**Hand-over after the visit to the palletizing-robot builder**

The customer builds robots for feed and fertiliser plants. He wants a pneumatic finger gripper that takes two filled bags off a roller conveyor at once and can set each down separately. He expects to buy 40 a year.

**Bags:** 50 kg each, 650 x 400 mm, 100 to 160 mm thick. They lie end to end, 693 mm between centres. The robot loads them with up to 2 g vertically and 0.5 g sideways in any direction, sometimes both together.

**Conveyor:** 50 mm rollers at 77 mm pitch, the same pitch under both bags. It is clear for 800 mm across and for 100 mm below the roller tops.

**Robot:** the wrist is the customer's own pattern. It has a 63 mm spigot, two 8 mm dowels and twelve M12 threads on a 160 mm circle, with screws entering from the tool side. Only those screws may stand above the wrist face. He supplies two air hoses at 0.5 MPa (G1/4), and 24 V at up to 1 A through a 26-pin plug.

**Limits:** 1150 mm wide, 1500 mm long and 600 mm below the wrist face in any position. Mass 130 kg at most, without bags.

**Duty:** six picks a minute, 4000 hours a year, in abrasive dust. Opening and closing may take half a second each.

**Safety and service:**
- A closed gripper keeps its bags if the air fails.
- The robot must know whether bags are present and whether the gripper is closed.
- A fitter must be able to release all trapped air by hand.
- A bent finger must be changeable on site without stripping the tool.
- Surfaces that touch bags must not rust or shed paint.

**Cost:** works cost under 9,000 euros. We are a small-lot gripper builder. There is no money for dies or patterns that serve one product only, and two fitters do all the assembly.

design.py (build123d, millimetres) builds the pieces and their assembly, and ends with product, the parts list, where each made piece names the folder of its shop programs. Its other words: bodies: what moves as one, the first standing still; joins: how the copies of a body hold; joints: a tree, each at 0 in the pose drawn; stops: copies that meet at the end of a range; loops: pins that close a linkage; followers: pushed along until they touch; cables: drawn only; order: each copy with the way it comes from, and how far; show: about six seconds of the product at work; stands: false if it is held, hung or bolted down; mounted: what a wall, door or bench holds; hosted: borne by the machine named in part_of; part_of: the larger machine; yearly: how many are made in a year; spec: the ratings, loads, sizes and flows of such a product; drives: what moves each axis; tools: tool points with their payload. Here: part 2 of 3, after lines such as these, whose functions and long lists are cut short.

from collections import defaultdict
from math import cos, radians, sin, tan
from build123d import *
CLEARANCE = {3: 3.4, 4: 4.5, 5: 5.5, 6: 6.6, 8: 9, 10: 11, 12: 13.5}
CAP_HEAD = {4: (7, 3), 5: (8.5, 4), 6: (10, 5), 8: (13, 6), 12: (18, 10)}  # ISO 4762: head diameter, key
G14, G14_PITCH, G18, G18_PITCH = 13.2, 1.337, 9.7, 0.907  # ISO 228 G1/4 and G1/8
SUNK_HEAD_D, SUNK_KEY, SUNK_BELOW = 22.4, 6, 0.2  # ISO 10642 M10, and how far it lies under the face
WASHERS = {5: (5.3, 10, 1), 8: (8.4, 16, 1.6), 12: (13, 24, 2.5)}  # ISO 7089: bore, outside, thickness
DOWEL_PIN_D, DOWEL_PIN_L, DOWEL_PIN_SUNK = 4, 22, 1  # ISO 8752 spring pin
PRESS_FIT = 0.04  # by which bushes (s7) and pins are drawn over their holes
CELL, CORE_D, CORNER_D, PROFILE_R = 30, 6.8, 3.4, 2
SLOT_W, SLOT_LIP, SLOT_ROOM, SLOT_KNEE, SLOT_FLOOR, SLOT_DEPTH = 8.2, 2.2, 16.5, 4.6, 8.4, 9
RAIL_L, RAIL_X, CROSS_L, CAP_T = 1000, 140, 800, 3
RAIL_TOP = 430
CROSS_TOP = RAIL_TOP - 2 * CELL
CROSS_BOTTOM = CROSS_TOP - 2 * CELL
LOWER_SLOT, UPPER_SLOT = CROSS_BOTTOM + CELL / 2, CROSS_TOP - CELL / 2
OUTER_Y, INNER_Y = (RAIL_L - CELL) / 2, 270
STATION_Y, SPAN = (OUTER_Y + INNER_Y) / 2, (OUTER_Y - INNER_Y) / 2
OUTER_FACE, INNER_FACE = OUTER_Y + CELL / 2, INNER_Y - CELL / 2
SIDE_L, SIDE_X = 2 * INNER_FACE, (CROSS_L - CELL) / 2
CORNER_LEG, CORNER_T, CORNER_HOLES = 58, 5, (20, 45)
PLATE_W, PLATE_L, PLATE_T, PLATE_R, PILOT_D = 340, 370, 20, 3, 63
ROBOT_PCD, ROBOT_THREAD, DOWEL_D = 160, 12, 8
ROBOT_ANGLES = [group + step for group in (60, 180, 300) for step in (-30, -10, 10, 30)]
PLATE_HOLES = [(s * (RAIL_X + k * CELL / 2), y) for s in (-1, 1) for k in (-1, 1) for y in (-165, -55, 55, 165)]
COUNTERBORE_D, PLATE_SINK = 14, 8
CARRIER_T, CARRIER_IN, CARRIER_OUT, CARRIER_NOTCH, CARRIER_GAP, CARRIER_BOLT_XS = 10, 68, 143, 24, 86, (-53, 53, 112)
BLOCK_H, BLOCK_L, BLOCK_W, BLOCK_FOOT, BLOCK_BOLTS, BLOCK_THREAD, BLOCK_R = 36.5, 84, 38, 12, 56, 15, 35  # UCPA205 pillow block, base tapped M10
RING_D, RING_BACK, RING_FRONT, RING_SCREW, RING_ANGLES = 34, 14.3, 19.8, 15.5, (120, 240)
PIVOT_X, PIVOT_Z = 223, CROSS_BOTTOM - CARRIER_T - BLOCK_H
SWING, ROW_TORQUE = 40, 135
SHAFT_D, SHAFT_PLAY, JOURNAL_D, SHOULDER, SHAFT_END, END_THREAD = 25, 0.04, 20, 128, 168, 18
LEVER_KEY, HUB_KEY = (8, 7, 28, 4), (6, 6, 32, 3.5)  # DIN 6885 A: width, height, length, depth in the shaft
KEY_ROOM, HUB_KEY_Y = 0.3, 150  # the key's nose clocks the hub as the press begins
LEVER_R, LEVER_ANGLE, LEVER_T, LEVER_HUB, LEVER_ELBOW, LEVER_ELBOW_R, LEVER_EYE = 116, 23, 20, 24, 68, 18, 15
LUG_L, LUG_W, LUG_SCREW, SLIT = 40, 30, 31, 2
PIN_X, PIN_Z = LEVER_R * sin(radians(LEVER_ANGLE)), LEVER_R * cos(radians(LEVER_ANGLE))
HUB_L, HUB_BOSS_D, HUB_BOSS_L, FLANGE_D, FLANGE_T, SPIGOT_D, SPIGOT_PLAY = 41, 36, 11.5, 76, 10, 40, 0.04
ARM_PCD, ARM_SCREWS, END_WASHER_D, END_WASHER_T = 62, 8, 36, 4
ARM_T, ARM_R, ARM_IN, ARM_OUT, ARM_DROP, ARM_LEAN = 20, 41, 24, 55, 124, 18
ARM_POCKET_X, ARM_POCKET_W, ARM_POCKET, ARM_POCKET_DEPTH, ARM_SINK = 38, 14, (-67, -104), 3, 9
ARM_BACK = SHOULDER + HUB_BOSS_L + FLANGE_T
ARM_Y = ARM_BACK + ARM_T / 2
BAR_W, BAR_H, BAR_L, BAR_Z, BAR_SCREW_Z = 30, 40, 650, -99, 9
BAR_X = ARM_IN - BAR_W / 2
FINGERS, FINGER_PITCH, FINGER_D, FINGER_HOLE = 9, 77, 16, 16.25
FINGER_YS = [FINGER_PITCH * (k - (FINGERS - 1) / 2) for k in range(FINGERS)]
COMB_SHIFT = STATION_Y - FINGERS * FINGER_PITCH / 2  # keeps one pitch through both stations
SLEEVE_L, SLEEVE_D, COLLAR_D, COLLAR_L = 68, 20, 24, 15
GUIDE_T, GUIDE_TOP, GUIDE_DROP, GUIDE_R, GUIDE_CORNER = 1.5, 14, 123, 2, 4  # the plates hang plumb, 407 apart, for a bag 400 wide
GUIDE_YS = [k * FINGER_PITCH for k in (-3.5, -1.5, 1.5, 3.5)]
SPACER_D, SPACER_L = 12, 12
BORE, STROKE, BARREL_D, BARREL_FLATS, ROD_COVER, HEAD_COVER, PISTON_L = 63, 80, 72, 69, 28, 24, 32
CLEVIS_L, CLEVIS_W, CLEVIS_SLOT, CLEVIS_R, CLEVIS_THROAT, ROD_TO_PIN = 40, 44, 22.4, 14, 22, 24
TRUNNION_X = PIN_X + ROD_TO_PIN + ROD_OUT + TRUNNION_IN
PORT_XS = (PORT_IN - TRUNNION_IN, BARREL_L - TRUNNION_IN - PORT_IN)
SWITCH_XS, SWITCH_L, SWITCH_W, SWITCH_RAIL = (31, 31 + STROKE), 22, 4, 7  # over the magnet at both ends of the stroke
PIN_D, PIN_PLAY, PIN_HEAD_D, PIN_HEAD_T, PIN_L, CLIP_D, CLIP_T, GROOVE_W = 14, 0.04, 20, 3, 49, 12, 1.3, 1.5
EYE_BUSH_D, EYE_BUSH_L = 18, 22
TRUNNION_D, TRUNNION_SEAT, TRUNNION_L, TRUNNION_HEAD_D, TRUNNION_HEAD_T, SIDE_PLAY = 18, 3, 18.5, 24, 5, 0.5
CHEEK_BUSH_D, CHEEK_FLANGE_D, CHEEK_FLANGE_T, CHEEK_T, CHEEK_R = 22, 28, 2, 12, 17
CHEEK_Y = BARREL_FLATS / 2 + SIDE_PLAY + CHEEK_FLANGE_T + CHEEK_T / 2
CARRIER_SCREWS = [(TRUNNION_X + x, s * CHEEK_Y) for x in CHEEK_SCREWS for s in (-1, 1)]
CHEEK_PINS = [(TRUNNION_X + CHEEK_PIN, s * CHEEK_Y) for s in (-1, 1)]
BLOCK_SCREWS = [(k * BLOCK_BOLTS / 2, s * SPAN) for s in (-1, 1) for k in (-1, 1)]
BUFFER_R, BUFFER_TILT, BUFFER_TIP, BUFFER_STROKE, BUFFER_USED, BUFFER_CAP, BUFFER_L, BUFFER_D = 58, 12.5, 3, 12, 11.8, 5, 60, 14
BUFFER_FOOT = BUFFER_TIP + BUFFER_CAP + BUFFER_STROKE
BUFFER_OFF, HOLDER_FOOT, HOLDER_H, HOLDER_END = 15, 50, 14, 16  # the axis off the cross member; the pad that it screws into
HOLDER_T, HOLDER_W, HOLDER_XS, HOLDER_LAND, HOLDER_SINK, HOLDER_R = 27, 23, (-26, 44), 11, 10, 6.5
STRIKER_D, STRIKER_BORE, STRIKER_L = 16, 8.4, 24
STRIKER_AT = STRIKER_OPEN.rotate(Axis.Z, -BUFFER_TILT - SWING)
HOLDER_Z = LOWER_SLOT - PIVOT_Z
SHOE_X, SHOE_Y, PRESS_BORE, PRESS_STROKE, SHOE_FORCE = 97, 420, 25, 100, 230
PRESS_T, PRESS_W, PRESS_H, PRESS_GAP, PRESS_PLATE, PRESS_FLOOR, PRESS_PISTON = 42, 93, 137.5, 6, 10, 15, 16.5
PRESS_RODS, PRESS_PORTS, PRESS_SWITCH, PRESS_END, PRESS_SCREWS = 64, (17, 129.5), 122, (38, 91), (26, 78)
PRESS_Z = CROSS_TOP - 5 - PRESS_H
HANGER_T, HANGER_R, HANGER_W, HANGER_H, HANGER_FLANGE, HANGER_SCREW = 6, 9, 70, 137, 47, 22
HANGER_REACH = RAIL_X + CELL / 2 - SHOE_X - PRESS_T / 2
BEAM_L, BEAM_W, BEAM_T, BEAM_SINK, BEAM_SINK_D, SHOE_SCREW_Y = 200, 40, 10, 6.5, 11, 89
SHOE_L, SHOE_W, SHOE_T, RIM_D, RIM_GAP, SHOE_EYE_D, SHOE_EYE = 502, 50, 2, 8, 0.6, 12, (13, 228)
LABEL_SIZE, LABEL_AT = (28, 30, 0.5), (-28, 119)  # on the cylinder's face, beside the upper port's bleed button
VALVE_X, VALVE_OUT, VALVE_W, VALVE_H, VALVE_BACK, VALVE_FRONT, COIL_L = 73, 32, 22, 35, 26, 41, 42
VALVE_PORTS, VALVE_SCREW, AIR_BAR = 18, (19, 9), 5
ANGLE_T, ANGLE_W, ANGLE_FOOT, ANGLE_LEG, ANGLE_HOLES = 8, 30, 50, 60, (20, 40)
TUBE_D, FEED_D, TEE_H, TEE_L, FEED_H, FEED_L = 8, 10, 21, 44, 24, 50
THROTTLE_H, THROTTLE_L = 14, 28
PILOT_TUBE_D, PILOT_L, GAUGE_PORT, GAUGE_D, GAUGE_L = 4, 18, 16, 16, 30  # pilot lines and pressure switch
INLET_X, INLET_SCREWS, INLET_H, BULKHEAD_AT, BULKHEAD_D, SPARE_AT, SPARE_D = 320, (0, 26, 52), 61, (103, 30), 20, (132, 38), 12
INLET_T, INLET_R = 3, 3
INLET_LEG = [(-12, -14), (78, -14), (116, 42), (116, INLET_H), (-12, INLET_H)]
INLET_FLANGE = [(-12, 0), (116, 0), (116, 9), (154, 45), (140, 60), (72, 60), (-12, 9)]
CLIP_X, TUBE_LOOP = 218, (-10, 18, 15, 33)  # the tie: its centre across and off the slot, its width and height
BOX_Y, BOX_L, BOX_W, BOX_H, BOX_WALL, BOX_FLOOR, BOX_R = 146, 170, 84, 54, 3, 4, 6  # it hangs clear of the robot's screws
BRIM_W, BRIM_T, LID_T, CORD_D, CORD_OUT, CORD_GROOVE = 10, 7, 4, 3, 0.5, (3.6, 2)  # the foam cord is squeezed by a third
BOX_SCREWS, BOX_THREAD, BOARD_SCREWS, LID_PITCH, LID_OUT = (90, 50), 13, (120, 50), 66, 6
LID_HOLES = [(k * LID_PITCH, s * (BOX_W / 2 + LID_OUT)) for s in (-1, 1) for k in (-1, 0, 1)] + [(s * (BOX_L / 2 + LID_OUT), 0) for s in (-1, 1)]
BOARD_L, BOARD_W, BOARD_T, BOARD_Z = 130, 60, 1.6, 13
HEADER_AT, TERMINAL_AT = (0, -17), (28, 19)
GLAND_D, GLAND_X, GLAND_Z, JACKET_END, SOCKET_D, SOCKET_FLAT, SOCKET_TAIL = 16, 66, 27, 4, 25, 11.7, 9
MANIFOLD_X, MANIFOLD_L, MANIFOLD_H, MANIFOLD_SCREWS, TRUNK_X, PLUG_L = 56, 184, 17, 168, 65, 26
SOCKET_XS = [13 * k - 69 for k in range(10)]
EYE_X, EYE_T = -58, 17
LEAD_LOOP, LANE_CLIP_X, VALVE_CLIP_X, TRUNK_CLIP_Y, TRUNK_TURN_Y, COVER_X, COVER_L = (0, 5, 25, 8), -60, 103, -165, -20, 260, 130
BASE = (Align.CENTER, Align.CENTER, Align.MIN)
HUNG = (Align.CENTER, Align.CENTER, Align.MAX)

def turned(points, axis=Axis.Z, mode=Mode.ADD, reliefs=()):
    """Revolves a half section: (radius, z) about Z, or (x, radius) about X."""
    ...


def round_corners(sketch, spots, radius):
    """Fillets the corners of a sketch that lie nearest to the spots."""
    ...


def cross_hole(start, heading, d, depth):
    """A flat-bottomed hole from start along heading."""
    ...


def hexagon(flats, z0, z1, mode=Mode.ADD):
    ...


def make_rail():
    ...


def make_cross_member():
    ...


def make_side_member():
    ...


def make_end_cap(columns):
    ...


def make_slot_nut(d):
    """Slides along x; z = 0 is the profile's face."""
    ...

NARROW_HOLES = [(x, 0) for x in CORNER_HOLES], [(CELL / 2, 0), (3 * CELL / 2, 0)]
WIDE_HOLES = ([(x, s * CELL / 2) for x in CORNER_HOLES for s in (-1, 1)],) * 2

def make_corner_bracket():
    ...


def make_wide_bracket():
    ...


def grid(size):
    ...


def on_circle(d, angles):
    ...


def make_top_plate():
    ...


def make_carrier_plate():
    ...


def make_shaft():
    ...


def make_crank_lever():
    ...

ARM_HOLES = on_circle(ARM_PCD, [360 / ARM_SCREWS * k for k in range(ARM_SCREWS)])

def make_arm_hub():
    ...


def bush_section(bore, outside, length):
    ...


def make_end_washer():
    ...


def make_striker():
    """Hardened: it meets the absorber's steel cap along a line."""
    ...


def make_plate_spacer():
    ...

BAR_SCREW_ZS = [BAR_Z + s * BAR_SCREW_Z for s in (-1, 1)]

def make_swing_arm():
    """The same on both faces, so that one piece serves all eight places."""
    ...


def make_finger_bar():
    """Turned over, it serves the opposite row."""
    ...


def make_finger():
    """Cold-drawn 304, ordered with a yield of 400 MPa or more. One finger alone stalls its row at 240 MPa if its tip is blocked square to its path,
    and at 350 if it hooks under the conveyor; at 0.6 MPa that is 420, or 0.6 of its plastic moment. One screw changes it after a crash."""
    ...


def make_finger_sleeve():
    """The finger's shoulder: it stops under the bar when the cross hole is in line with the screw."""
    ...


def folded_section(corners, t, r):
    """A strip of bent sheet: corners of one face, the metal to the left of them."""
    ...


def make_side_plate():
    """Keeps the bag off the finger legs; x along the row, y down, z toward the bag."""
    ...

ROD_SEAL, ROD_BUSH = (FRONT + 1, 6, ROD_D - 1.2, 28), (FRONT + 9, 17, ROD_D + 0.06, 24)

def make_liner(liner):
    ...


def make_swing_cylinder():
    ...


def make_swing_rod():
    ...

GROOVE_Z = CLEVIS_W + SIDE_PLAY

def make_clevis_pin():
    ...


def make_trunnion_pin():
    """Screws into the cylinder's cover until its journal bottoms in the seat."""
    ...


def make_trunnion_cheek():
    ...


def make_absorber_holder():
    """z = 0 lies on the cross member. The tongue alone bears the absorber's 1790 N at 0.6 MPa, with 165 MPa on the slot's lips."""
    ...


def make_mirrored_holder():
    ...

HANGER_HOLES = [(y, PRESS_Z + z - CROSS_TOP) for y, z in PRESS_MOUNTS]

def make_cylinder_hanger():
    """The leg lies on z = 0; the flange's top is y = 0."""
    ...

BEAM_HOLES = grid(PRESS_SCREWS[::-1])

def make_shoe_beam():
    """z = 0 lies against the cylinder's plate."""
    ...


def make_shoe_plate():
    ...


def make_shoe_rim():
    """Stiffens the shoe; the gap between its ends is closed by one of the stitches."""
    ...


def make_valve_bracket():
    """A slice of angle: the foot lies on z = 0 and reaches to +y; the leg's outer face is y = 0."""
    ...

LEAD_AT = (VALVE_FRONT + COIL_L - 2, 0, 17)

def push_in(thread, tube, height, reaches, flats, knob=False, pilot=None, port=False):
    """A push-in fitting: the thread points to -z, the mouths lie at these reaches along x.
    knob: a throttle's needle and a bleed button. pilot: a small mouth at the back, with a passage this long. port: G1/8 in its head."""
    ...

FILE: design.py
def make_small_speed_controller():
    """On a shoe's lower port; its small mouth taps the line for the check valve's pilot."""
    return push_in(G18, TUBE_D, THROTTLE_H, [THROTTLE_L], 13, knob=True, pilot=PILOT_L)


def make_small_check_valve():
    """On a shoe's upper port: it keeps the push if the air fails."""
    return push_in(G18, TUBE_D, THROTTLE_H, [THROTTLE_L], 13, knob=True, pilot=PILOT_L - 6)


def make_branch_tee():
    return push_in(G14, TUBE_D, TEE_H, [-TEE_L / 2, TEE_L / 2], 14)


def make_feed_tee():
    return push_in(G14, FEED_D, FEED_H, [-FEED_L / 2, FEED_L / 2], 17)


def make_feed_elbow():
    return push_in(G14, FEED_D, FEED_H, [FEED_L / 2], 17, port=True)


GAUGE_LEAD = (GAUGE_D / 2 + 4, 0, GAUGE_L - 6)


def make_pressure_switch():
    with BuildPart() as part:
        Cylinder(G18 / 2, 6, align=HUNG)
        hexagon(GAUGE_D + 1, 0, 6)
        Cylinder(GAUGE_D / 2, GAUGE_L, align=BASE)
        with Locations(Plane(GAUGE_LEAD, z_dir=(-1, 0, 0))):
            Cylinder(3, 6, align=BASE)
        cross_hole((0, 0, -6), (0, 0, 1), 3, 9)
    return part.part


def make_silencer():
    with BuildPart() as part:
        turned([(2.5, -6), (G18 / 2, -6), (G18 / 2, 0), (5.5, 0), (5.5, 4), (3.5, 16), (0, 16), (0, 13), (2.5, 13)])
        hexagon(12, 0, 4)
        cross_hole((0, 0, 0), (0, 0, 1), 5, 4)
    return part.part


def inlet_faces():
    """The leg as seen on the cross member, and the flange as seen from below."""
    with BuildSketch() as leg:
        Polygon(*INLET_LEG, align=None)
        round_corners(leg, INLET_LEG[:3], 5)
        with Locations(*((x, 0) for x in INLET_SCREWS)):
            Circle(CLEARANCE[6] / 2, mode=Mode.SUBTRACT)
    with BuildSketch() as flange:
        Polygon(*INLET_FLANGE, align=None)
        round_corners(flange, INLET_FLANGE[3:6], 5)
        for at, d in ((BULKHEAD_AT, BULKHEAD_D + 0.5), (SPARE_AT, SPARE_D)):
            with Locations(at):
                Circle(d / 2, mode=Mode.SUBTRACT)
    return leg.sketch, flange.sketch


def make_inlet_bracket():
    section = folded_section([(-20, 0), (INLET_H, 0), (INLET_H, 70)], INLET_T, INLET_R)
    leg, flange = inlet_faces()
    corner = INLET_T + INLET_R
    with BuildPart() as lip:
        extrude(Plane.XZ.offset(-INLET_H) * flange, corner, dir=(0, -1, 0))
    with BuildPart() as part:
        extrude(leg, corner)
        add(lip)
        extrude(Plane.YZ * section, 200, both=True, mode=Mode.INTERSECT)
    return part.part


def make_inlet_bulkhead():
    """G1/4 inlet above, 10 mm push-in below."""
    with BuildPart() as part:
        hexagon(22, 0, 13)
        Cylinder(BULKHEAD_D / 2, 20, align=HUNG)
        Hole(3.5)
        cross_hole((0, 0, 13), (0, 0, -1), G14, 11)
        cross_hole((0, 0, -20), (0, 0, 1), FEED_D + 0.2, 15)
    return part.part


def make_clip(across, off, width, height):
    """Tie block whose foot grips the slot, with its tie drawn as one loop."""
    with BuildPart() as part:
        with BuildSketch(Plane.YZ):
            Rectangle(SLOT_W, SLOT_LIP, align=(Align.CENTER, Align.MAX))
            with Locations((0, -SLOT_LIP)):
                Rectangle(14, 2, align=(Align.CENTER, Align.MAX))
            Rectangle(16, off - height / 2 + 1.5, align=(Align.CENTER, Align.MIN))
            with Locations((across, off)):
                RectangleRounded(width, height, min(width, height) / 2 - 0.5)
                RectangleRounded(width - 2.4, height - 2.4, min(width, height) / 2 - 1.7, mode=Mode.SUBTRACT)
        extrude(amount=2.5, both=True)
    return part.part


# ======== Wiring
def make_slot_cover():
    """Snaps into a slot over the leads that lie in it."""
    lip, web, barb = SLOT_W / 2, 0.8, 0.4
    half = [(lip + 1, web), (lip + 1, 0), (lip, 0), (lip, -SLOT_LIP), (lip + barb, -SLOT_LIP), (lip, -4), (lip - 0.6, -4), (lip - 0.6, 0)]
    with BuildPart() as part:
        with BuildSketch(Plane.YZ):
            Polygon(*half[::-1], *((-y, z) for y, z in half), align=None)
        extrude(amount=COVER_L / 2, both=True)
    return part.part


def box_outline(out):
    """The box's outline, so far outside its wall."""
    with BuildSketch() as outline:
        RectangleRounded(BOX_L + 2 * out, BOX_W + 2 * out, BOX_R + out)
    return outline.sketch


def make_junction_box():
    """z = 0 lies against the top plate. The glands are in the +y wall, the robot's socket in the other."""
    wall, room, brim = (box_outline(out) for out in (0, -BOX_WALL, BRIM_W))
    groove = box_outline(CORD_OUT + CORD_GROOVE[0] / 2) - box_outline(CORD_OUT - CORD_GROOVE[0] / 2)
    with BuildPart() as part:
        extrude(wall, BOX_H)
        extrude(Pos(0, 0, BOX_H) * brim, -BRIM_T)
        extrude(Pos(0, 0, BOX_FLOOR) * room, BOX_H, mode=Mode.SUBTRACT)
        extrude(Pos(0, 0, BOX_H) * groove, -CORD_GROOVE[1], mode=Mode.SUBTRACT)
        with Locations(*grid(BOARD_SCREWS)):
            Cylinder(4, BOARD_Z, align=BASE)
        for spots, height in ((LID_HOLES, BOX_H), (grid(BOARD_SCREWS), BOARD_Z)):
            for x, y in spots:
                cross_hole((x, y, height), (0, 0, -1), 4, BRIM_T)
        with Locations(*grid(BOX_SCREWS)):
            Hole(CLEARANCE[5] / 2)
        with BuildSketch(Plane((0, -BOX_W / 2, GLAND_Z), x_dir=(1, 0, 0), z_dir=(0, 1, 0))):
            Circle(SOCKET_D / 2 + 0.3)
            split(bisect_by=Plane.YZ.offset(SOCKET_FLAT + 0.3), keep=Keep.BOTTOM)
        extrude(amount=BOX_WALL, mode=Mode.SUBTRACT)
        for s in (-1, 1):
            cross_hole((s * GLAND_X, BOX_W / 2, GLAND_Z), (0, -1, 0), GLAND_D + 0.6, BOX_WALL)
    return part.part


def make_lid_seal():
    """At its free size; z = 0 is the groove's floor."""
    path = box_outline(CORD_OUT).wire()
    with BuildPart() as part:
        with BuildSketch(Plane(path @ 0 + Vector(0, 0, CORD_D / 2), z_dir=path % 0)):
            Circle(CORD_D / 2)
        sweep(path=Pos(0, 0, CORD_D / 2) * path)
    return part.part


def make_box_lid():
    """Clear, so that the board's lamps show."""
    outline = box_outline(BRIM_W)
    with BuildPart() as part:
        extrude(outline, LID_T)
        with Locations(*LID_HOLES):
            Hole(CLEARANCE[3] / 2)
    return part.part


def make_interface_board():
    with BuildPart() as part:
        Box(BOARD_L, BOARD_W, BOARD_T, align=BASE)
        with Locations(*grid(BOARD_SCREWS)):
            Hole(1.6)
    return part.part


def make_robot_socket():
    """Keyed 26-pin socket with a flat against turning. It looks out between the rails, past the top plate's edge; the seal in its flange is left off"""
    with BuildPart() as part:
        turned([(0, SOCKET_TAIL), (SOCKET_D / 2, SOCKET_TAIL), (SOCKET_D / 2, 0), (17, 0), (17, -3), (12.7, -3), (12.7, -16), (10.5, -16), (10.5, -5), (0, -5)])
        with Locations((10.5, 0, -16)):
            Box(2, 3, 11, align=BASE)
        with Locations((SOCKET_FLAT, 0, 0)):
            Box(2, SOCKET_D, SOCKET_TAIL, align=(Align.MIN, Align.CENTER, Align.MIN), mode=Mode.SUBTRACT)
    return part.part


def make_distributor():
    with BuildPart() as part:
        Box(MANIFOLD_L, CELL, 6.5, align=BASE)
        Box(MANIFOLD_SCREWS - 14, CELL, MANIFOLD_H, align=BASE)
        fillet(part.edges().filter_by(Axis.Z), 3)
        cross_hole((TRUNK_X, 0, MANIFOLD_H), (0, 0, -1), GLAND_D, 12)
        with GridLocations(MANIFOLD_SCREWS, 0, 2, 1):
            Hole(CLEARANCE[6] / 2)
        for x in SOCKET_XS:
            cross_hole((x, 0, MANIFOLD_H), (0, 0, -1), 8, 8)
    return part.part


def make_lead_plug():
    with BuildPart() as part:
        turned([(0, -6), (4, -6), (4, 0), (5, 0), (5, 0.3 * PLUG_L), (4.3, 0.3 * PLUG_L), (4.3, 0.7 * PLUG_L), (2.5, PLUG_L), (0, PLUG_L)])
    return part.part


def make_bag_sensor():
    """Bolts on like a valve; it looks down past the shoe and between two fingers, and is set to 230 mm."""
    with BuildPart() as part:
        Box(50, EYE_T, VALVE_H)
        fillet(part.edges().filter_by(Axis.Y), 3)
        for s in (-1, 1):
            cross_hole((s * VALVE_SCREW[0], -EYE_T / 2, VALVE_SCREW[1]), (0, 1, 0), 4.3, EYE_T)
            cross_hole((s * 8, 0, -VALVE_H / 2), (0, 0, 1), 12, 1)
    return part.part


# ======== Fasteners; every screw into metal is set with medium thread locker
def make_cap_screw(d, length):
    head, key = CAP_HEAD[d]
    with BuildPart() as part:
        turned([(0, -length), (0.4 * d, -length), (d / 2, 0.6 - length), (d / 2, 0), (head / 2, 0), (head / 2, 0.9 * d), (head / 2 - 0.1 * d, d), (0, d)])
        hexagon(key, 0.45 * d, d, Mode.SUBTRACT)
    return part.part


def make_button_screw(d, length):
    with BuildPart() as part:
        turned([(0, -length), (0.4 * d, -length), (d / 2, 0.1 * d - length), (d / 2, 0), (0.875 * d, 0), (0.875 * d, 0.08 * d), (0.79 * d, 0.22 * d), (0.6 * d, 0.42 * d), (0.35 * d, 0.55 * d), (0, 0.55 * d)])
        hexagon(2 * d / 3, 0.2 * d, 0.55 * d, Mode.SUBTRACT)
    return part.part


def make_set_screw():
    with BuildPart() as part:
        turned([(0, -5), (2.4, -5), (3, -4.4), (3, 0), (0, 0)])
        hexagon(3, -2, 0, Mode.SUBTRACT)
    return part.part


def make_spring_pin():
    """As fitted; free, it is 0.4 larger."""
    with BuildPart() as part:
        turned(bush_section(2.4, DOWEL_PIN_D + PRESS_FIT, DOWEL_PIN_L))
        Box(DOWEL_PIN_D, 0.3, DOWEL_PIN_L, align=(Align.MIN, Align.CENTER, Align.MIN), mode=Mode.SUBTRACT)
    return part.part


def make_sunk_screw(d, length):
    head = SUNK_HEAD_D / 2
    with BuildPart() as part:
        turned([(0, -length), (0.4 * d, -length), (d / 2, 0.1 * d - length), (d / 2, d / 2 - head), (head, 0), (0, 0)])
        hexagon(SUNK_KEY, -4.4, 0, Mode.SUBTRACT)
    return part.part


def make_lock_nut():
    with BuildPart() as part:
        hexagon(10, 0, 5.2)
        turned([(0, 5.2), (4.7, 5.2), (4, 7), (0, 7)])
        Hole(3)
    return part.part


def make_e_clip():
    with BuildPart() as part:
        Cylinder(11.5, CLIP_T, align=BASE)
        Hole(CLIP_D / 2)
        Box(12, 10.3, CLIP_T, align=(Align.MIN, Align.CENTER, Align.MIN), mode=Mode.SUBTRACT)
    return part.part


def make_gland():
    with BuildPart() as part:
        turned([(0, -8), (GLAND_D / 2, -8), (GLAND_D / 2, 0), (7.6, 0), (7.6, 5.5), (10.6, 5.5), (10.6, 19), (7.6, 25), (0, 25)])
        hexagon(19, 0, 3.5)
        Hole(4)
    return part.part


# ======== Where each copy stands, what it moves with, and the order of assembly
X, Y, Z = Vector(1, 0, 0), Vector(0, 1, 0), Vector(0, 0, 1)
places, bodies, order = defaultdict(list), defaultdict(list), []
joins, joints, stops, loops, followers, drives, cables, flows, fingers = ([] for _ in range(9))


def at(origin, z=Z, x=None):
    """A place with its z, and if it matters its x, along these ways."""
    return Plane(origin=origin, x_dir=x, z_dir=z).location


def point(place, *xyz):
    return [round(v, 3) for v in (place * Pos(*xyz)).position]


def heading(place, way):
    return [round(v, 4) + 0 for v in (place * Pos(way)).position - place.position]


def copy(piece, place, body="frame"):
    places[piece].append(place)
    bodies[body].append(name := f"{piece}-{len(places[piece])}")
    return name


def step(steps, names, way, travel):
    steps.append({"put": names, "from": list(way), "travel": travel})


def put(steps, piece, spots, way=Z, travel=45, body="frame"):
    """Adds copies and the steps that bring them in, from this way of their own axes."""
    names, batches = [copy(piece, spot, body) for spot in spots], defaultdict(list)
    for name, spot in zip(names, spots):
        batches[tuple(heading(spot, way))].append(name)
    for along, batch in batches.items():
        step(steps, batch, along, travel)
    return names


def group(name):
    """Opens a group that is built aside; returns its list of steps."""
    order.append({"group": name, "steps": (steps := [])})
    return steps


slot_nuts = defaultdict(list)


def bolt(steps, host, d, length, grip, spots, travel=45):
    """Screws into slot nuts. Each spot lies on the host profile's face, with x along its slot."""
    slot_nuts[host] += [copy(f"Slot nut M{d}", spot) for spot in spots]
    return put(steps, f"Screw M{d}x{length}", [spot * Pos(0, 0, grip) for spot in spots], travel=travel)


def run(d, finish, start, between, end, body="frame"):
    """A tube or cable: its ends are (body, point, heading), the points between them lie on this body."""
    spots = [Vector(start[1]), *map(Vector, between), Vector(end[1])]
    through = [[body, [round(v, 2) for v in b], [round(v, 3) for v in ((c - b).normalized() + (b - a).normalized()).normalized()]] for a, b, c in zip(spots, spots[1:], spots[2:])]
    cables.append({"d": d, "finish": finish, "through": [list(start), *through, list(end)]})


def mouth(body, place, spot, way):
    """A cable's end at this spot of a piece, running this way."""
    return body, point(place, *spot), heading(place, way)


STATIONS = {"near": Location(), "far": Rot(0, 0, 180)}
SIDES = {"left": -1, "right": 1}
RAILS = {side: at((s * RAIL_X, 0, RAIL_TOP - CELL), Y, X) for side, s in SIDES.items()}
CROSSES = {(end, which): turn * at((0, -y, CROSS_TOP - CELL), X, Y) for end, turn in STATIONS.items() for which, y in (("outer", OUTER_Y), ("inner", INNER_Y))}
LINKS = {side: at((s * SIDE_X, 0, CROSS_TOP - CELL), Y, X) for side, s in SIDES.items()}
rail = {side: copy("Rail", place) for side, place in RAILS.items()}
cross = {key: copy("Cross member", place) for key, place in CROSSES.items()}
link = {side: copy("Side member", place) for side, place in LINKS.items()}
loading = {name: group(f"loaded {name}") for name in (*rail.values(), *cross.values(), *link.values())}


def true_side(end, s):
    """The frame's side on which a station's own left or right lies."""
    return "right" if (s > 0) == (end == "near") else "left"


def build_frame():
    step(order, [f"@loaded {rail['left']}"], Z, 70)
    for name in cross.values():
        step(order, [f"@loaded {name}"], -Z, 70)
    step(order, [f"@loaded {rail['right']}"], Z, 70)
    for name in link.values():
        step(order, [f"@loaded {name}"], Z, 70)

    def corner(piece, place, holes, under, behind, slot_way):
        put(order, piece, [place], X + Z, 60)
        bolt(order, behind, 6, 12, CORNER_T, [place * at((0, y, z), X, slot_way) for z, y in holes[1]], 65)
        bolt(order, under, 6, 12, CORNER_T, [place * at((x, y, 0), Z, X) for x, y in holes[0]], 65)

    for (end, which), name in cross.items():
        turn, y = STATIONS[end], OUTER_Y if which == "outer" else INNER_Y
        for s in SIDES.values():
            for k in (-1, 1):
                place = turn * at((s * RAIL_X + k * CELL, -y, CROSS_TOP), Z, X * k)
                corner("Corner bracket", place, NARROW_HOLES, name, rail[true_side(end, s)], Y)
            if which == "inner":
                place = turn * at((s * (SIDE_X - CELL / 2), -INNER_FACE, CROSS_TOP - CELL), Y, X * -s)
                corner("Wide bracket", place, WIDE_HOLES, name, link[true_side(end, s)], Z)
    put(order, "Top plate", [Pos(0, 0, RAIL_TOP)])
    for side, s in SIDES.items():
        bolt(order, rail[side], 8, 20, PLATE_T - PLATE_SINK, [at((x, y, RAIL_TOP), Z, Y) for x, y in PLATE_HOLES if x * s > 0])


def build_drive(name, row, end):
    """Carrier plate, cheeks, swing cylinder and shaft of one row, built on the bench; returns the places of the cylinder and its switches."""
    steps, barrel_body, rod_body = group(f"{name} drive"), f"{name} barrel", f"{name} rod"
    trunnion = row * Pos(TRUNNION_X, 0, PIN_Z)
    carrier, cheeks = put(steps, "Carrier plate", [row * Pos(0, 0, BLOCK_H)]), []
    for s in (-1, 1):
        cheek = put(steps, "Trunnion cheek", [trunnion * at((0, s * CHEEK_Y, 0), -Y, X)], Y)
        bush = put(steps, "Cheek bush", [trunnion * at((0, s * (CHEEK_Y - CHEEK_T / 2), 0), Y * s)], -Z, 20)
        joins.append([*bush, *cheek, "press"])
        cheeks += cheek
    put(steps, "Screw M6x20", [row * at((x, y, BLOCK_H), -Z) for x, y in CARRIER_SCREWS])
    dowels = put(steps, "Spring pin", [row * Pos(x, y, BLOCK_H + DOWEL_PIN_SUNK) for x, y in CHEEK_PINS], -Z, 25)
    joins.extend([dowel, other, "press"] for dowel, cheek in zip(dowels, cheeks) for other in (cheek, *carrier))
    barrel, rod = copy("Swing cylinder", trunnion, barrel_body), copy("Swing piston rod", trunnion, rod_body)
    inside = [copy(piece, trunnion, barrel_body) for piece in ("Rod seal", "Rod bush")]
    inside += [copy(piece, trunnion, rod_body) for piece in ("Piston seal", "Piston magnet", "Wear ring")]
    switches = [trunnion * Pos(x, 0, 1 - BARREL_D / 2 - SWITCH_RAIL) for x in SWITCH_XS]
    step(steps, [barrel, rod, *inside, *(copy("Swing switch", spot, barrel_body) for spot in switches)], Z, 80)
    pins = [trunnion * at((0, s * (BARREL_FLATS / 2 - TRUNNION_SEAT + TRUNNION_L), 0), Y * -s) for s in (-1, 1)]
    put(steps, "Trunnion pin", pins, -Z, 35, barrel_body)
    clevis = row * Pos(PIN_X, 0, PIN_Z)
    put(steps, "Rod nut", [clevis * at((CLEVIS_L, 0, 0), X, Y)], -Z, 30, rod_body)
    put(steps, "Rod clevis", [clevis], -X, 20, rod_body)
    steps.append({"put": [f"@{name} shaft"], "path": [heading(row, X * -45), [0, 0, -190]]})
    # The sunk heads centre the pillow blocks on the carrier, and the cross members then cover them.
    put(steps, "Sunk screw M10x20", [row * Pos(x, y, BLOCK_H + CARRIER_T - SUNK_BELOW) for x, y in BLOCK_SCREWS])
    pin = row * at((PIN_X, -CLEVIS_W / 2, PIN_Z), Y, -Z)
    put(steps, "Clevis pin", [pin], -Z, PIN_L + 3, rod_body)
    put(steps, "E-clip", [pin * Pos(0, 0, GROOVE_Z + 0.1)], -X, 30, rod_body)
    step(order, [f"@{name} drive"], -Z, 110)
    for k in (-1, 1):
        spots = [row * at((x, k * SPAN, BLOCK_H + CARRIER_T), -Z, X) for x in CARRIER_BOLT_XS]
        put(order, "Washer M8", [spot * Pos(0, 0, CARRIER_T) for spot in spots])
        bolt(order, cross_over(spots[0], end), 8, 20, CARRIER_T + WASHERS[8][2], spots)
    joints.append({"name": f"{name} trunnion", "type": "hinge", "on": "frame", "moves": barrel_body, "at": point(trunnion, 0, 0, 0), "axis": heading(row, Y)})
    joints.append({"name": f"{name} stroke", "type": "slide", "on": barrel_body, "moves": rod_body, "at": point(trunnion, 0, 0, 0), "axis": heading(row, -X), "range": [0, STROKE]})
    stops.extend({"joint": f"{name} stroke", "at": travel, "between": [rod, barrel]} for travel in (0, STROKE))
    loops.append({"between": [rod_body, f"{name} row"], "at": point(clevis, 0, 0, 0), "axis": heading(row, Y)})
    # 63 bore less the 20 rod at 0.5 MPa pulls 1400 N; on the lever's 107 mm, less friction, that is 135 N m (160 at 0.6 MPa).
    drives.append({"joint": f"{name} row", "by": [barrel, rod], "rated": ROW_TORQUE, "peak": 160, "speed": 100})
    return trunnion, switches


def cross_over(spot, end):
    """The cross member of this station that lies nearest to a spot."""
    return cross[end, "outer" if abs(spot.position.Y) > STATION_Y else "inner"]


def build_shaft(name, row):
    """Shaft, lever, bearings and arms of one row; returns its strikers."""
    steps, body = group(f"{name} shaft"), f"{name} row"
    axis = row * at((0, 0, 0), Y, Z)
    shaft = put(steps, "Shaft", [axis], body=body)
    put(steps, "Lever key", [axis * Pos(SHAFT_D / 2 - LEVER_KEY[3], 0, 0)], X, 15, body)
    lever = put(steps, "Crank lever", [axis], Z, SHAFT_END + LEVER_T, body)
    put(steps, "Screw M8x30", [axis * at((-LUG_SCREW, LUG_W / 2, 0), Y)], body=body)
    joins.append([*put(steps, "Eye bush", [axis * Pos(PIN_Z, PIN_X, -EYE_BUSH_L / 2)], -Z, 30, body), *lever, "press"])
    strikers = {}
    for s in (-1, 1):
        out = row * at((0, 0, 0), Y * s, Z)
        seat = out * Pos(0, 0, SPAN)
        step(steps, [copy("Pillow block", seat), copy("Bearing ring", seat, body)], heading(out, Z), 85)
        put(steps, "Set screw M6x5", [seat * Rot(0, 0, a) * at(((SHAFT_D - SHAFT_PLAY) / 2 + 5, 0, RING_SCREW), X) for a in RING_ANGLES], Z, 30, body)
        put(steps, "Hub key", [out * Pos(JOURNAL_D / 2 - HUB_KEY[3], 0, HUB_KEY_Y)], X, 15, body)
        joins.append([*put(steps, "Arm hub", [out * Pos(0, 0, SHOULDER)], body=body), *shaft, "press"])
        put(steps, "End washer", [out * Pos(0, 0, SHOULDER + HUB_L)], body=body)
        put(steps, "Screw M8x20", [out * Pos(0, 0, SHOULDER + HUB_L + END_WASHER_T)], body=body)
        put(steps, "Swing arm", [row * at((0, s * ARM_Y, 0), -Y, X)], Z * -s, body=body)
        put(steps, "Screw M6x30", [out * Pos(x, y, ARM_BACK + ARM_T) for x, y in ARM_HOLES], body=body)
        striker = row * at((STRIKER_AT.X, s * ARM_BACK, STRIKER_AT.Y), Y * -s)
        strikers[s], = put(steps, "Striker", [striker], travel=10, body=body)
        put(steps, "Screw M8x40", [striker * Pos(0, 0, STRIKER_L)], body=body)
    joints.append({"name": body, "type": "hinge", "on": "frame", "moves": body, "at": point(row, 0, 0, 0), "axis": heading(row, -Y), "range": [0, SWING]})
    return strikers


def build_absorbers(name, row, end, strikers):
    """Each absorber is screwed into its holder on the bench, and locked from above."""
    for s, holder in ((-1, "Absorber holder"), (1, "Mirrored holder")):
        face, number = s * (SPAN + CELL / 2), (s + 3) // 2
        line = row * Pos(0, face + s * BUFFER_OFF, 0) * Rot(0, BUFFER_TILT, 0) * Pos(BUFFER_R, 0, 0)
        buffer, plunger_body = line * Pos(0, 0, BUFFER_FOOT), f"{name} plunger {number}"
        steps = group(f"{name} absorber {number}")
        put(steps, holder, [row * at((0, face, HOLDER_Z), -Y, X)])
        case, plunger = copy("Shock absorber", buffer), copy("Absorber plunger", buffer, plunger_body)
        step(steps, [case, plunger], heading(line, -Z), 35)
        put(steps, "Absorber nut", [line * Pos(0, 0, HOLDER_FOOT + HOLDER_H)], travel=20)
        step(order, [f"@{name} absorber {number}"], heading(row, Y * s), 60)
        spots = [row * at((x, face, HOLDER_Z), Y * s, X) for x in HOLDER_XS]
        bolt(order, cross_over(spots[0], end), 8, 25, HOLDER_T - HOLDER_SINK, spots)
        joints.append({"name": plunger_body, "type": "slide", "on": "frame", "moves": plunger_body, "at": point(buffer, 0, 0, 0), "axis": heading(line, Z), "range": [0, BUFFER_STROKE]})
        stops.extend({"joint": plunger_body, "at": travel, "between": [plunger, case]} for travel in (0, BUFFER_STROKE))
        followers.append({"joint": plunger_body, "between": [plunger, strikers[s]], "toward": -1})


def build_comb(name, row, s):
    """Bar, fingers and side plate of one row."""
    body, comb = f"{name} row", row * Pos(BAR_X, s * COMB_SHIFT, BAR_Z)
    for k, y in enumerate(FINGER_YS):  # each sleeve is set to a gauge, with retaining compound
        steps = group(f"{name} finger {k + 1}")
        fingers.extend(put(steps, "Finger", [comb * Pos(0, y, BAR_H / 2)], body=body))
        sleeve = put(steps, "Finger sleeve", [comb * Pos(0, y, -BAR_H / 2 - SLEEVE_L)], Z, BAR_H + SLEEVE_L + 5, body)
        joins.append([*sleeve, fingers[-1], "glue"])
    steps = group(f"{name} comb")
    put(steps, "Finger bar", [comb * Rot(90 - 90 * s, 0, 0)], body=body)
    step(steps, [f"@{name} finger {k + 1}" for k in range(FINGERS)], -Z, BAR_H + 5)
    put(steps, "Screw M6x20", [comb * at((BAR_W / 2, y, 0), X) for y in FINGER_YS], body=body)
    posts = [comb * at((-BAR_W / 2, y, 0), -X) for y in GUIDE_YS]
    put(steps, "Plate spacer", posts, travel=15, body=body)
    put(steps, "Side plate", [comb * at((-BAR_W / 2 - SPACER_L, 0, 0), -X, Y)], travel=20, body=body)
    put(steps, "Button screw M6x30", [post * Pos(0, 0, SPACER_L + GUIDE_T) for post in posts], travel=32, body=body)
    step(order, [f"@{name} comb"], -Z, 60)
    put(order, "Screw M8x40", [row * at((ARM_OUT - ARM_SINK, k * ARM_Y, z), X) for k in (-1, 1) for z in BAR_SCREW_ZS], body=body)


def build_hold_down(name, end, s):
    """Guided cylinder, hanger and shoe; returns the places of its two fittings and its switch."""
    body, base = f"{name} shoe", STATIONS[end] * at((s * SHOE_X, -SHOE_Y, PRESS_Z), Z, X * s)
    beam = base * at((0, 0, -PRESS_GAP - PRESS_PLATE), -Z, Y)
    sole = base * Pos(0, 0, -PRESS_GAP - PRESS_PLATE - BEAM_T - SHOE_T)
    steps = group(body)
    plate = put(steps, "Shoe plate", [sole], body=body)
    joins.append([*put(steps, "Shoe rim", [sole * Pos(0, 0, SHOE_T + RIM_D / 2)], body=body), *plate, "weld"])
    steps = group(f"{name} hold-down")
    switch = base * at((0, s * PRESS_W / 2, PRESS_SWITCH), Y * -s, Z)
    case, slide = copy("Guided cylinder", base), copy("Guided slide", base, body)
    step(steps, [case, slide, copy("Hold-down switch", switch)], Z, 50)
    hanger = base * at((PRESS_T / 2, 0, CROSS_TOP - PRESS_Z), X, Y)
    put(steps, "Cylinder hanger", [hanger])
    put(steps, "Screw M6x16", [hanger * Pos(x, y, HANGER_T) for x, y in HANGER_HOLES])
    fittings = [base * at((-PRESS_T / 2, 0, z), -X, way) for z, way in zip(PRESS_PORTS, (Y * -s, -Z))]
    label = base * at((-PRESS_T / 2, *LABEL_AT), -X, Y)
    joins.append([*put(steps, "Release label", [label], travel=20), case, "glue"])
    for piece, spot in zip(("Small speed controller", "Small check valve"), fittings):
        put(steps, piece, [spot], travel=15)
    put(steps, "Shoe beam", [beam], body=body)
    put(steps, "Screw M6x12", [beam * Pos(x, y, BEAM_T - BEAM_SINK) for x, y in BEAM_HOLES], body=body)
    step(steps, [f"@{body}"], -Z, 30)
    put(steps, "Button screw M6x25", [sole * at((0, k * SHOE_SCREW_Y, 0), -Z) for k in (-1, 1)], body=body)
    put(steps, "Lock nut M6", [sole * Pos(0, k * SHOE_SCREW_Y, SHOE_T + BEAM_T) for k in (-1, 1)], travel=15, body=body)
    step(order, [f"@{name} hold-down"], -Z, 180)
    bolt(order, rail[true_side(end, s)], 6, 14, HANGER_T, [hanger * at((k * HANGER_SCREW, 0, HANGER_REACH), -Y, X) for k in (-1, 1)])
    joints.append({"name": body, "type": "slide", "on": "frame", "moves": body, "at": point(base, 0, 0, 0), "axis": [0, 0, -1], "range": [0, PRESS_STROKE]})
    stops.extend({"joint": body, "at": travel, "between": [slide, case]} for travel in (0, PRESS_STROKE))
    # 25 bore at 0.5 MPa, less friction, pushes 230 N (275 at 0.6 MPa); the rod side lifts 175
    drives.append({"joint": body, "by": [case, slide], "rated": SHOE_FORCE, "peak": 275, "speed": 300})
    return fittings, switch


def bracket_for(host, face, s):
    """Bolts a valve bracket to a face; the leg's outer face looks along s times the face's x."""
    place = face * Rot(0, 0, 90 * s)
    step(order, [copy("Valve bracket", place)], -Z, 90)
    bolt(order, host, 6, 16, ANGLE_T, [place * at((0, y, 0), Z, Y) for y in ANGLE_HOLES])


def clip_on(piece, host, place):
    slot_nuts[host].append(clip := copy(piece, place))
    joins.append([clip, host, "clamp"])


def build_valves(end):
    """The right valve works the rows, the left one the shoes. Returns the places of valves, fittings and pressure switch."""
    turn, host, valves, tees, feeds = STATIONS[end], cross[end, "outer"], {}, {}, {}
    for s in SIDES.values():
        bracket_for(host, turn * at((s * (VALVE_X - VALVE_W / 2), -OUTER_FACE, LOWER_SLOT), -Y, X), s)
        valves[s] = valve = turn * at((s * VALVE_X, -OUTER_FACE - VALVE_OUT, LOWER_SLOT), Z, -Y)
        step(order, [copy(piece, valve) for piece in ("Valve", "Valve coil", "Coil plug")], heading(valve, Y * s), 30)
        put(order, "Screw M4x30", [valve * at((k * VALVE_SCREW[0], s * VALVE_W / 2, VALVE_SCREW[1]), Y * s) for k in (-1, 1)], travel=32)
        tees[s] = [valve * at((k * VALVE_PORTS / 2, 0, VALVE_H / 2), Z, Y) for k in (-1, 1)]
        put(order, "Branch tee", tees[s], travel=15)
        put(order, "Silencer", [valve * at((k * VALVE_PORTS, 0, -VALVE_H / 2), -Z, Y) for k in (-1, 1)], travel=15)
        feeds[s] = valve * at((0, 0, -VALVE_H / 2), -Z, Y)
        put(order, "Feed tee" if s > 0 else "Feed elbow", [feeds[s]])
    gauge = feeds[-1] * at((0, 0, FEED_H + GAUGE_PORT), Z, X - Y)
    put(order, "Pressure switch", [gauge], travel=10)
    inlet = turn * at((INLET_X, -OUTER_FACE, UPPER_SLOT), -Y, X)
    put(order, "Inlet bracket", [inlet], travel=20)
    bolt(order, host, 6, 10, INLET_T, [inlet * Pos(x, 0, 0) for x in INLET_SCREWS])
    bulkhead = inlet * at((BULKHEAD_AT[0], INLET_H, BULKHEAD_AT[1]), Y, X)
    put(order, "Inlet bulkhead", [bulkhead], travel=25)
    put(order, "Bulkhead nut", [bulkhead * at((0, 0, -INLET_T), -Z, X)], travel=20)
    for s in SIDES.values():
        clip_on("Tube clip", host, turn * at((s * CLIP_X, -OUTER_FACE, UPPER_SLOT), -Y, X))
    return valves, tees, feeds, bulkhead, gauge


TUBE, PILOT_TUBE, RED_LEAD, GREY_LEAD = "#1296f0 plastic", "#e6dedb plastic", "#c8202a plastic", "#77797c plastic"
# Ways of the near station's tubes, from port to valve; heights count from the cross members' top.
SWING_TUBES = {
    (-1, 0): [(-345, -445, 36), (-312, -492, 16), (-270, -511, -12), (-CLIP_X, -514, -25), (-160, -510, -24), (-100, -507, -16), (-30, -508, -12), (15, -520, -1)],
    (-1, 1): [(-468, -450, 34), (-422, -493, 17), (-350, -524, -6), (-285, -527, -21), (-CLIP_X, -523, -25), (-160, -519, -27), (-125, -513, -9), (-90, -507, -5), (-45, -510, 0), (5, -535, 6)],
    (1, 0): [(368, -432, 52), (347, -468, 42), (300, -499, 20), (258, -509, -10), (CLIP_X, -509, -25), (160, -517, -15)],
    (1, 1): [(440, -428, 46), (385, -455, 32), (321, -482, 14), (283, -516, 0), (252, -519, -18), (CLIP_X, -518, -25), (160, -532, -16)],
}
SHOE_TUBES = {
    (-1, 0): [(-68, -468, -124), (-92, -484, -115), (-122, -497, -104), (-145, -516, -72), (-139, -529, -36), (-121, -524, -12)],
    (-1, 1): [(-61, -428, -76), (-58, -462, -102), (-68, -494, -121), (-97, -511, -127), (-130, -524, -111), (-148, -537, -65), (-130, -541, -19)],
    (1, 0): [(67, -468, -123), (88, -485, -111), (106, -500, -88), (111, -507, -55), (92, -507, -27), (45, -509, -21), (5, -519, -18), (-25, -523, -10)],
    (1, 1): [(61, -428, -76), (58, -462, -102), (68, -492, -122), (96, -504, -125), (121, -507, -102), (124, -507, -56), (99, -507, -13), (45, -509, -10), (0, -530, -9)],
}

TRUNK_WAYS = {  # from the clip under the rail to the junction box, which lies at the far station's side
    "near": [(120, -120, -10), (121, -70, -14), (115, TRUNK_TURN_Y, -20), (102, 15, 2), (88, 44, 25), (71, 62, 32), (GLAND_X, 78, 33), (GLAND_X, 92, 33)],
    "far": [(115, -120, -14), (115, -76, -11), (107, -52, -5), (89, -42, 11), (72, -52, 27), (GLAND_X, -77, 33), (GLAND_X, -92, 33)],
}
SHOE_PILOT_TUBE = [(62, -379, -117), (62, -370, -90), (62, -370, 5), (62, -395, 33)]  # from the lower port up and over to the upper
FEED_TUBE = [(418, -531, -10), (390, -536, -42), (340, -541, -47), (280, -538, -36), (CLIP_X, -528, -25), (175, -537, -34), (137, -535, -68)]


def lay_tubes(end, throttles, fittings, tees, feeds, bulkhead):
    turn = STATIONS[end]

    def way(points):
        return [point(turn, x, y, CROSS_TOP + z) for x, y, z in points]

    for (s, port), points in SWING_TUBES.items():  # A to the rod ends, which shut the rows
        body, place = throttles[s][port]
        run(TUBE_D, TUBE, mouth(body, place, (THROTTLE_L - 2, 0, THROTTLE_H), X), way(points), mouth("frame", tees[1][port], (s * (TEE_L / 2 - 2), 0, TEE_H), X * -s))
    for (s, port), points in SHOE_TUBES.items():  # A to the rod ends, which raise the shoes
        tee = tees[-1][port]
        run(TUBE_D, TUBE, mouth("frame", fittings[s][port], (THROTTLE_L - 2, 0, THROTTLE_H), X), way(points), mouth("frame", tee, (s * (TEE_L / 2 - 2), 0, TEE_H), X * -s))
    for (body, check), (_, tap) in throttles.values():  # the pilot lines lie behind the barrels
        first, last = (Vector(point(place, -PILOT_L - 26, 0, THROTTLE_H - 16)) for place in (tap, check))
        inward = (last - first).normalized() * 10
        way_back = [first + inward, (first + last) / 2 + Vector(heading(turn, Y * 8)) - Z * 32, last - inward]
        run(PILOT_TUBE_D, PILOT_TUBE, mouth(body, tap, (2 - PILOT_L, 0, THROTTLE_H), -X), way_back, mouth(body, check, (2 - PILOT_L, 0, THROTTLE_H), X), body)
    for s, (tap, check) in fittings.items():
        over = way([(s * x, y, z) for x, y, z in SHOE_PILOT_TUBE])
        run(PILOT_TUBE_D, PILOT_TUBE, mouth("frame", tap, (2 - PILOT_L, 0, THROTTLE_H), -X), over, mouth("frame", check, (2 - PILOT_L, 0, THROTTLE_H), X))
    reach = FEED_L / 2 - 2
    run(FEED_D, TUBE, mouth("frame", bulkhead, (0, 0, -18), -Z), way(FEED_TUBE), mouth("frame", feeds[1], (reach, 0, FEED_H), -X))
    run(FEED_D, TUBE, mouth("frame", feeds[1], (-reach, 0, FEED_H), -X), way([(0, -535, -99)]), mouth("frame", feeds[-1], (reach, 0, FEED_H), -X))
    for s in SIDES.values():
        flows.append({"of": "air", "bar": AIR_BAR, "in": point(feeds[s], reach, 0, FEED_H), "out": point(tees[s][0], TEE_L / 2 - 2, 0, TEE_H), "bore": 4})


def build_distributor(end):
    """Distributor and bag sensor of one station; returns their places and those of the sockets."""
    turn, host = STATIONS[end], cross[end, "inner"]
    bracket_for(host, turn * at((EYE_X - EYE_T / 2, -INNER_FACE, LOWER_SLOT), Y, X), 1)
    eye = turn * at((EYE_X, VALVE_OUT - INNER_FACE, LOWER_SLOT), Z, Y)
    put(order, "Bag sensor", [eye], -Z, 60)
    put(order, "Screw M4x25", [eye * at((k * VALVE_SCREW[0], -EYE_T / 2, VALVE_SCREW[1]), -Y) for k in (-1, 1)])
    box = turn * at((MANIFOLD_X, -INNER_FACE, LOWER_SLOT), Y, X)
    put(order, "Distributor", [box], Y, 90)
    bolt(order, host, 6, 14, 6.5, [box * Pos(k * MANIFOLD_SCREWS / 2, 0, 0) for k in (-1, 1)])
    sockets = [box * Pos(x, 0, MANIFOLD_H) for x in SOCKET_XS]
    put(order, "Lead plug", sockets, travel=12)
    put(order, "Cable gland", [box * Pos(TRUNK_X, 0, MANIFOLD_H)], travel=12)
    return box, sockets, eye


def lay_leads(end, box, sockets, eye, valves, gauge, swing_switches, shoe_switches, gland):
    """The leads of one station, with their ties and slot covers."""
    turn, inner = STATIONS[end], cross[end, "inner"]
    clip_on("Lead clip", inner, turn * at((LANE_CLIP_X, -INNER_Y, CROSS_BOTTOM), -Z, X))
    for y in (TRUNK_CLIP_Y, TRUNK_TURN_Y) if end == "near" else (TRUNK_CLIP_Y,):
        clip_on("Tube clip", rail[true_side(end, 1)], turn * at((RAIL_X - CELL / 2, y, CROSS_TOP), -Z, Y))
    for s in SIDES.values():
        clip_on("Lead clip", cross[end, "outer"], turn * at((s * VALVE_CLIP_X, -OUTER_Y, CROSS_BOTTOM), -Z, X))
        cover = copy("Slot cover", turn * at((s * COVER_X, -INNER_Y - CELL / 2, LOWER_SLOT), -Y, X))
        order.append({"put": [cover], "path": [heading(turn, Y * -10), [0, 0, 130]]})
        joins.append([cover, inner, "snap"])

    def way(points):
        return [point(turn, x, y, CROSS_TOP + z) for x, y, z in points]

    def lead(k, finish, points, device):
        """From a plug, down and back under the cross member, to its device."""
        x = MANIFOLD_X + SOCKET_XS[k]
        loop = [(x, -197, -60), (x, -213, -75), (x, -243, -67)]
        run(3, finish, mouth("frame", sockets[k], (0, 0, PLUG_L), Z), way(loop + points), device)

    def lane(k, s, y, leave):
        """Along the underside of the cross member, to where the lead leaves it under a rail."""
        x = MANIFOLD_X + SOCKET_XS[k]
        return [(x - 20, y, -65), (LANE_CLIP_X, y, -65), (14 - leave, y, -65)] if s < 0 else [((x + leave) / 2, -272, -64)]

    for s, (shut, opened, valve, shoe) in {-1: (1, 2, 3, 5), 1: (9, 8, 7, 6)}.items():
        for k, (body, switch), y, rise in ((shut, swing_switches[s][1], -262, 1.8), (opened, swing_switches[s][0], -266, -1.8)):
            leave, drop = 127 + 2 * rise, abs(switch.position.X)
            slot = [(s * leave, -286, -65), (s * 146, -294 + rise, -49 + rise), (s * 185, -281, -45 + rise), (s * 270, -281, -45 + rise), (s * (345 + 8 * rise), -281, -45 + rise)]
            out = [(s * (drop / 2 + 190), -305, -49), (s * drop, -336, -62), (s * drop, -363, -68)]
            lead(k, GREY_LEAD, lane(k, s, y, leave) + slot + out, mouth(body, switch, (0, 0, -4), Z))
        x = s * VALVE_X
        past = [(s * 116, -290, -65), (s * 133, -335, -38), (s * 139, -385, -30), (s * 139, -445, -58), (s * 129, -476, -65), (s * VALVE_CLIP_X, -OUTER_Y, -65)]
        past += [(-90, -497, -68), (-99, -560, -52)] if s < 0 else [(75, -486, -66), (46, -510, -68), (47, -565, -55)]
        lead(valve, RED_LEAD, lane(valve, s, -270, 114) + past + [(x - 28, -608, -35), (x - 14, -626, -29)], mouth("frame", valves[s], LEAD_AT, -X))
        lead(shoe, GREY_LEAD, lane(shoe, s, -278, 104) + [(s * 106, -293, -64), (s * 114, -320, -40), (s * 106, -348, -23)], mouth("frame", shoe_switches[s], (0, 0, -4), Z))
    beside = [(-112, -292, -65), (-130, -335, -41), (-139, -385, -34), (-138, -445, -62), (-127, -473, -65), (-VALVE_CLIP_X, 4 - OUTER_Y, -65)]
    lead(4, GREY_LEAD, lane(4, -1, -274, 110) + beside + [(-80, -484, -72), (-57, -498, -94), (-54, -513, -118)], mouth("frame", gauge, GAUGE_LEAD, -X))
    run(3, GREY_LEAD, mouth("frame", sockets[0], (0, 0, PLUG_L), Z), way([(-22, -186, -45), (-46, -180, -45)]), mouth("frame", eye, (25, 0, 0), -X))
    trunk = way([(MANIFOLD_X + TRUNK_X, -222, -45), (MANIFOLD_X + TRUNK_X, -208, -45), (119, -186, -38), (115, TRUNK_CLIP_Y, -22), *TRUNK_WAYS[end]])
    run(7, GREY_LEAD, mouth("frame", box, (TRUNK_X, 0, MANIFOLD_H - 10), Z), trunk, mouth("frame", gland, (0, 0, -JACKET_END), -Z))


def build_junction_box():
    box = at((0, BOX_Y, RAIL_TOP), -Z, X)
    steps = group("junction box")
    case = put(steps, "Junction box", [box])
    lid_tops, board_tops = ([box * Pos(x, y, height) for x, y in spots] for spots, height in ((LID_HOLES, BOX_H), (grid(BOARD_SCREWS), BOARD_Z)))
    joins.extend([insert, *case, "press"] for insert in put(steps, "Insert M3", lid_tops + board_tops))
    socket = box * at((0, -BOX_W / 2, GLAND_Z), Y, X)
    put(steps, "Robot socket", [socket], -Z, 20)
    put(steps, "Socket nut", [socket * Pos(0, 0, BOX_WALL)], travel=10)
    glands = {end: box * at((s * GLAND_X, BOX_W / 2, GLAND_Z), Y, X) for end, s in (("near", 1), ("far", -1))}
    put(steps, "Cable gland", list(glands.values()), travel=15)
    put(steps, "Gland nut", [gland * at((0, 0, -BOX_WALL), -Z, X) for gland in glands.values()], travel=8)
    put(steps, "Lid seal", [box * Pos(0, 0, BOX_H - CORD_GROOVE[1])], travel=10)
    step(order, ["@junction box"], -Z, 80)
    put(order, "Sealing washer M5", [box * Pos(x, y, BOX_FLOOR) for x, y in grid(BOX_SCREWS)], travel=14)
    put(order, "Screw M5x16", [box * Pos(x, y, BOX_FLOOR + WASHERS[5][2]) for x, y in grid(BOX_SCREWS)], travel=18)
    put(order, "Interface board", [box * Pos(0, 0, BOARD_Z)])
    put(order, "Button screw M3x6", [top * Pos(0, 0, BOARD_T) for top in board_tops], travel=8)
    put(order, "Box lid", [box * Pos(0, 0, BOX_H)])
    put(order, "Button screw M3x10", [top * Pos(0, 0, LID_T) for top in lid_tops], travel=12)
    deck = BOARD_Z + BOARD_T
    run(1.3, GREY_LEAD, mouth("frame", socket, (0, 0, SOCKET_TAIL), Z), [point(box, 0, HEADER_AT[1] - 4, GLAND_Z - 2)], mouth("frame", box, (*HEADER_AT, deck), -Z))
    for s in (-1, 1):
        cores = [point(box, s * (GLAND_X - 10), TERMINAL_AT[1], GLAND_Z + 4), point(box, s * (TERMINAL_AT[0] + 10), TERMINAL_AT[1], GLAND_Z + 4)]
        run(3, GREY_LEAD, mouth("frame", box, (s * GLAND_X, BOX_W / 2 - JACKET_END, GLAND_Z), -Y), cores, mouth("frame", box, (s * TERMINAL_AT[0], TERMINAL_AT[1], deck), -Z))
    return glands


def load_profiles():
    """Each profile gets its slot nuts from one end, each set to a marked gauge bar, then its caps."""
    lines = [(rail, RAILS, RAIL_L, "Rail cap"), (cross, CROSSES, CROSS_L, "Cross cap"), (link, LINKS, SIDE_L, None)]
    for names, spots, length, cap in lines:
        for key, name in names.items():
            step(loading[name], [name], Z, 70)
            step(loading[name], slot_nuts[name], heading(spots[key], Z), length + 20)
            ends = [spots[key] * at((0, 0, s * length / 2), Z * s, X) for s in (-1, 1)]
            joins.extend([end_cap, name, "press"] for end_cap in put(loading[name], cap, ends if cap else [], travel=15))


def build_all():
    build_frame()
    glands, combs = build_junction_box(), []
    distributors = {end: build_distributor(end) for end in STATIONS}
    for end, turn in STATIONS.items():
        rows = {s: (f"{end} {true_side(end, s)}", turn * at((s * PIVOT_X, -STATION_Y, PIVOT_Z), Z, X * s)) for s in SIDES.values()}
        throttles, swing_switches, fittings, shoe_switches = {}, {}, {}, {}
        for s, (name, row) in rows.items():
            strikers = build_shaft(name, row)
            trunnion, switches = build_drive(name, row, end)
            build_absorbers(name, row, end, strikers)
            aims = (Y, Y) if s < 0 else (Vector(0.3, -1, 0), Vector(-0.7, -1, 0))
            spots = [trunnion * at((x, 0, BARREL_FLATS / 2), Z, aim) for x, aim in zip(PORT_XS, aims)]
            for piece, spot in zip(("Check valve", "Speed controller"), spots):
                put(order, piece, [spot], travel=15, body=f"{name} barrel")
            throttles[s], swing_switches[s] = ([(f"{name} barrel", spot) for spot in which] for which in (spots, switches))
        for s, (name, row) in rows.items():
            fittings[s], shoe_switches[s] = build_hold_down(name, end, s)
        valves, tees, feeds, bulkhead, gauge = build_valves(end)
        lay_tubes(end, throttles, fittings, tees, feeds, bulkhead)
        lay_leads(end, *distributors[end], valves, gauge, swing_switches, shoe_switches, glands[end])
        combs += [(name, row, s) for s, (name, row) in rows.items()]
    for comb in combs:
        build_comb(*comb)
    seats = [at((x, y, RAIL_TOP), -Z) for x, y in on_circle(ROBOT_PCD, ROBOT_ANGLES)]
    put(order, "Washer M12", seats, travel=160)
    put(order, "Screw M12x35", [seat * Pos(0, 0, WASHERS[ROBOT_THREAD][2]) for seat in seats], travel=160)
    load_profiles()


build_all()


def copies(piece, shape):
    return [place * shape for place in places[piece]]


if __name__ == "__main__":
    assembly = Compound(children=[
        *copies("Rail", make_rail()),  # Rail
        *copies("Cross member", make_cross_member()),  # Cross member
        *copies("Side member", make_side_member()),  # Side member
        *copies("Top plate", make_top_plate()),  # Top plate
        *copies("Carrier plate", make_carrier_plate()),  # Carrier plate
        *copies("Trunnion cheek", make_trunnion_cheek()),  # Trunnion cheek
        *copies("Trunnion pin", make_trunnion_pin()),  # Trunnion pin
        *copies("Clevis pin", make_clevis_pin()),  # Clevis pin
        *copies("Shaft", make_shaft()),  # Shaft
        *copies("Crank lever", make_crank_lever()),  # Crank lever
        *copies("Arm hub", make_arm_hub()),  # Arm hub
        *copies("End washer", make_end_washer()),  # End washer
        *copies("Swing arm", make_swing_arm()),  # Swing arm
        *copies("Striker", make_striker()),  # Striker
        *copies("Absorber holder", make_absorber_holder()),  # Absorber holder
        *copies("Mirrored holder", make_mirrored_holder()),  # Mirrored holder
        *copies("Finger bar", make_finger_bar()),  # Finger bar
        *copies("Finger", make_finger()),  # Finger
        *copies("Finger sleeve", make_finger_sleeve()),  # Finger sleeve
        *copies("Side plate", make_side_plate()),  # Side plate
        *copies("Plate spacer", make_plate_spacer()),  # Plate spacer
        *copies("Cylinder hanger", make_cylinder_hanger()),  # Cylinder hanger
        *copies("Shoe beam", make_shoe_beam()),  # Shoe beam
        *copies("Shoe plate", make_shoe_plate()),  # Shoe plate
        *copies("Shoe rim", make_shoe_rim()),  # Shoe rim
        *copies("Valve bracket", make_valve_bracket()),  # Valve bracket
        *copies("Inlet bracket", make_inlet_bracket()),  # Inlet bracket
        *copies("Junction box", make_junction_box()),  # Junction box
        *copies("Box lid", make_box_lid()),  # Box lid
        *copies("Interface board", make_interface_board()),  # Interface board
        *copies("Rail cap", make_end_cap(2)),  # Rail cap
        *copies("Cross cap", make_end_cap(1)),  # Cross cap
        *copies("Corner bracket", make_corner_bracket()),  # Corner bracket
        *copies("Wide bracket", make_wide_bracket()),  # Wide bracket
        *copies("Slot nut M6", make_slot_nut(6)),  # Slot nut M6
        *copies("Slot nut M8", make_slot_nut(8)),  # Slot nut M8
        *copies("Swing cylinder", make_swing_cylinder()),  # Swing cylinder
        *copies("Swing piston rod", make_swing_rod()),  # Swing piston rod
        *copies("Rod seal", make_liner(ROD_SEAL)),  # Rod seal
        *copies("Rod bush", make_liner(ROD_BUSH)),  # Rod bush
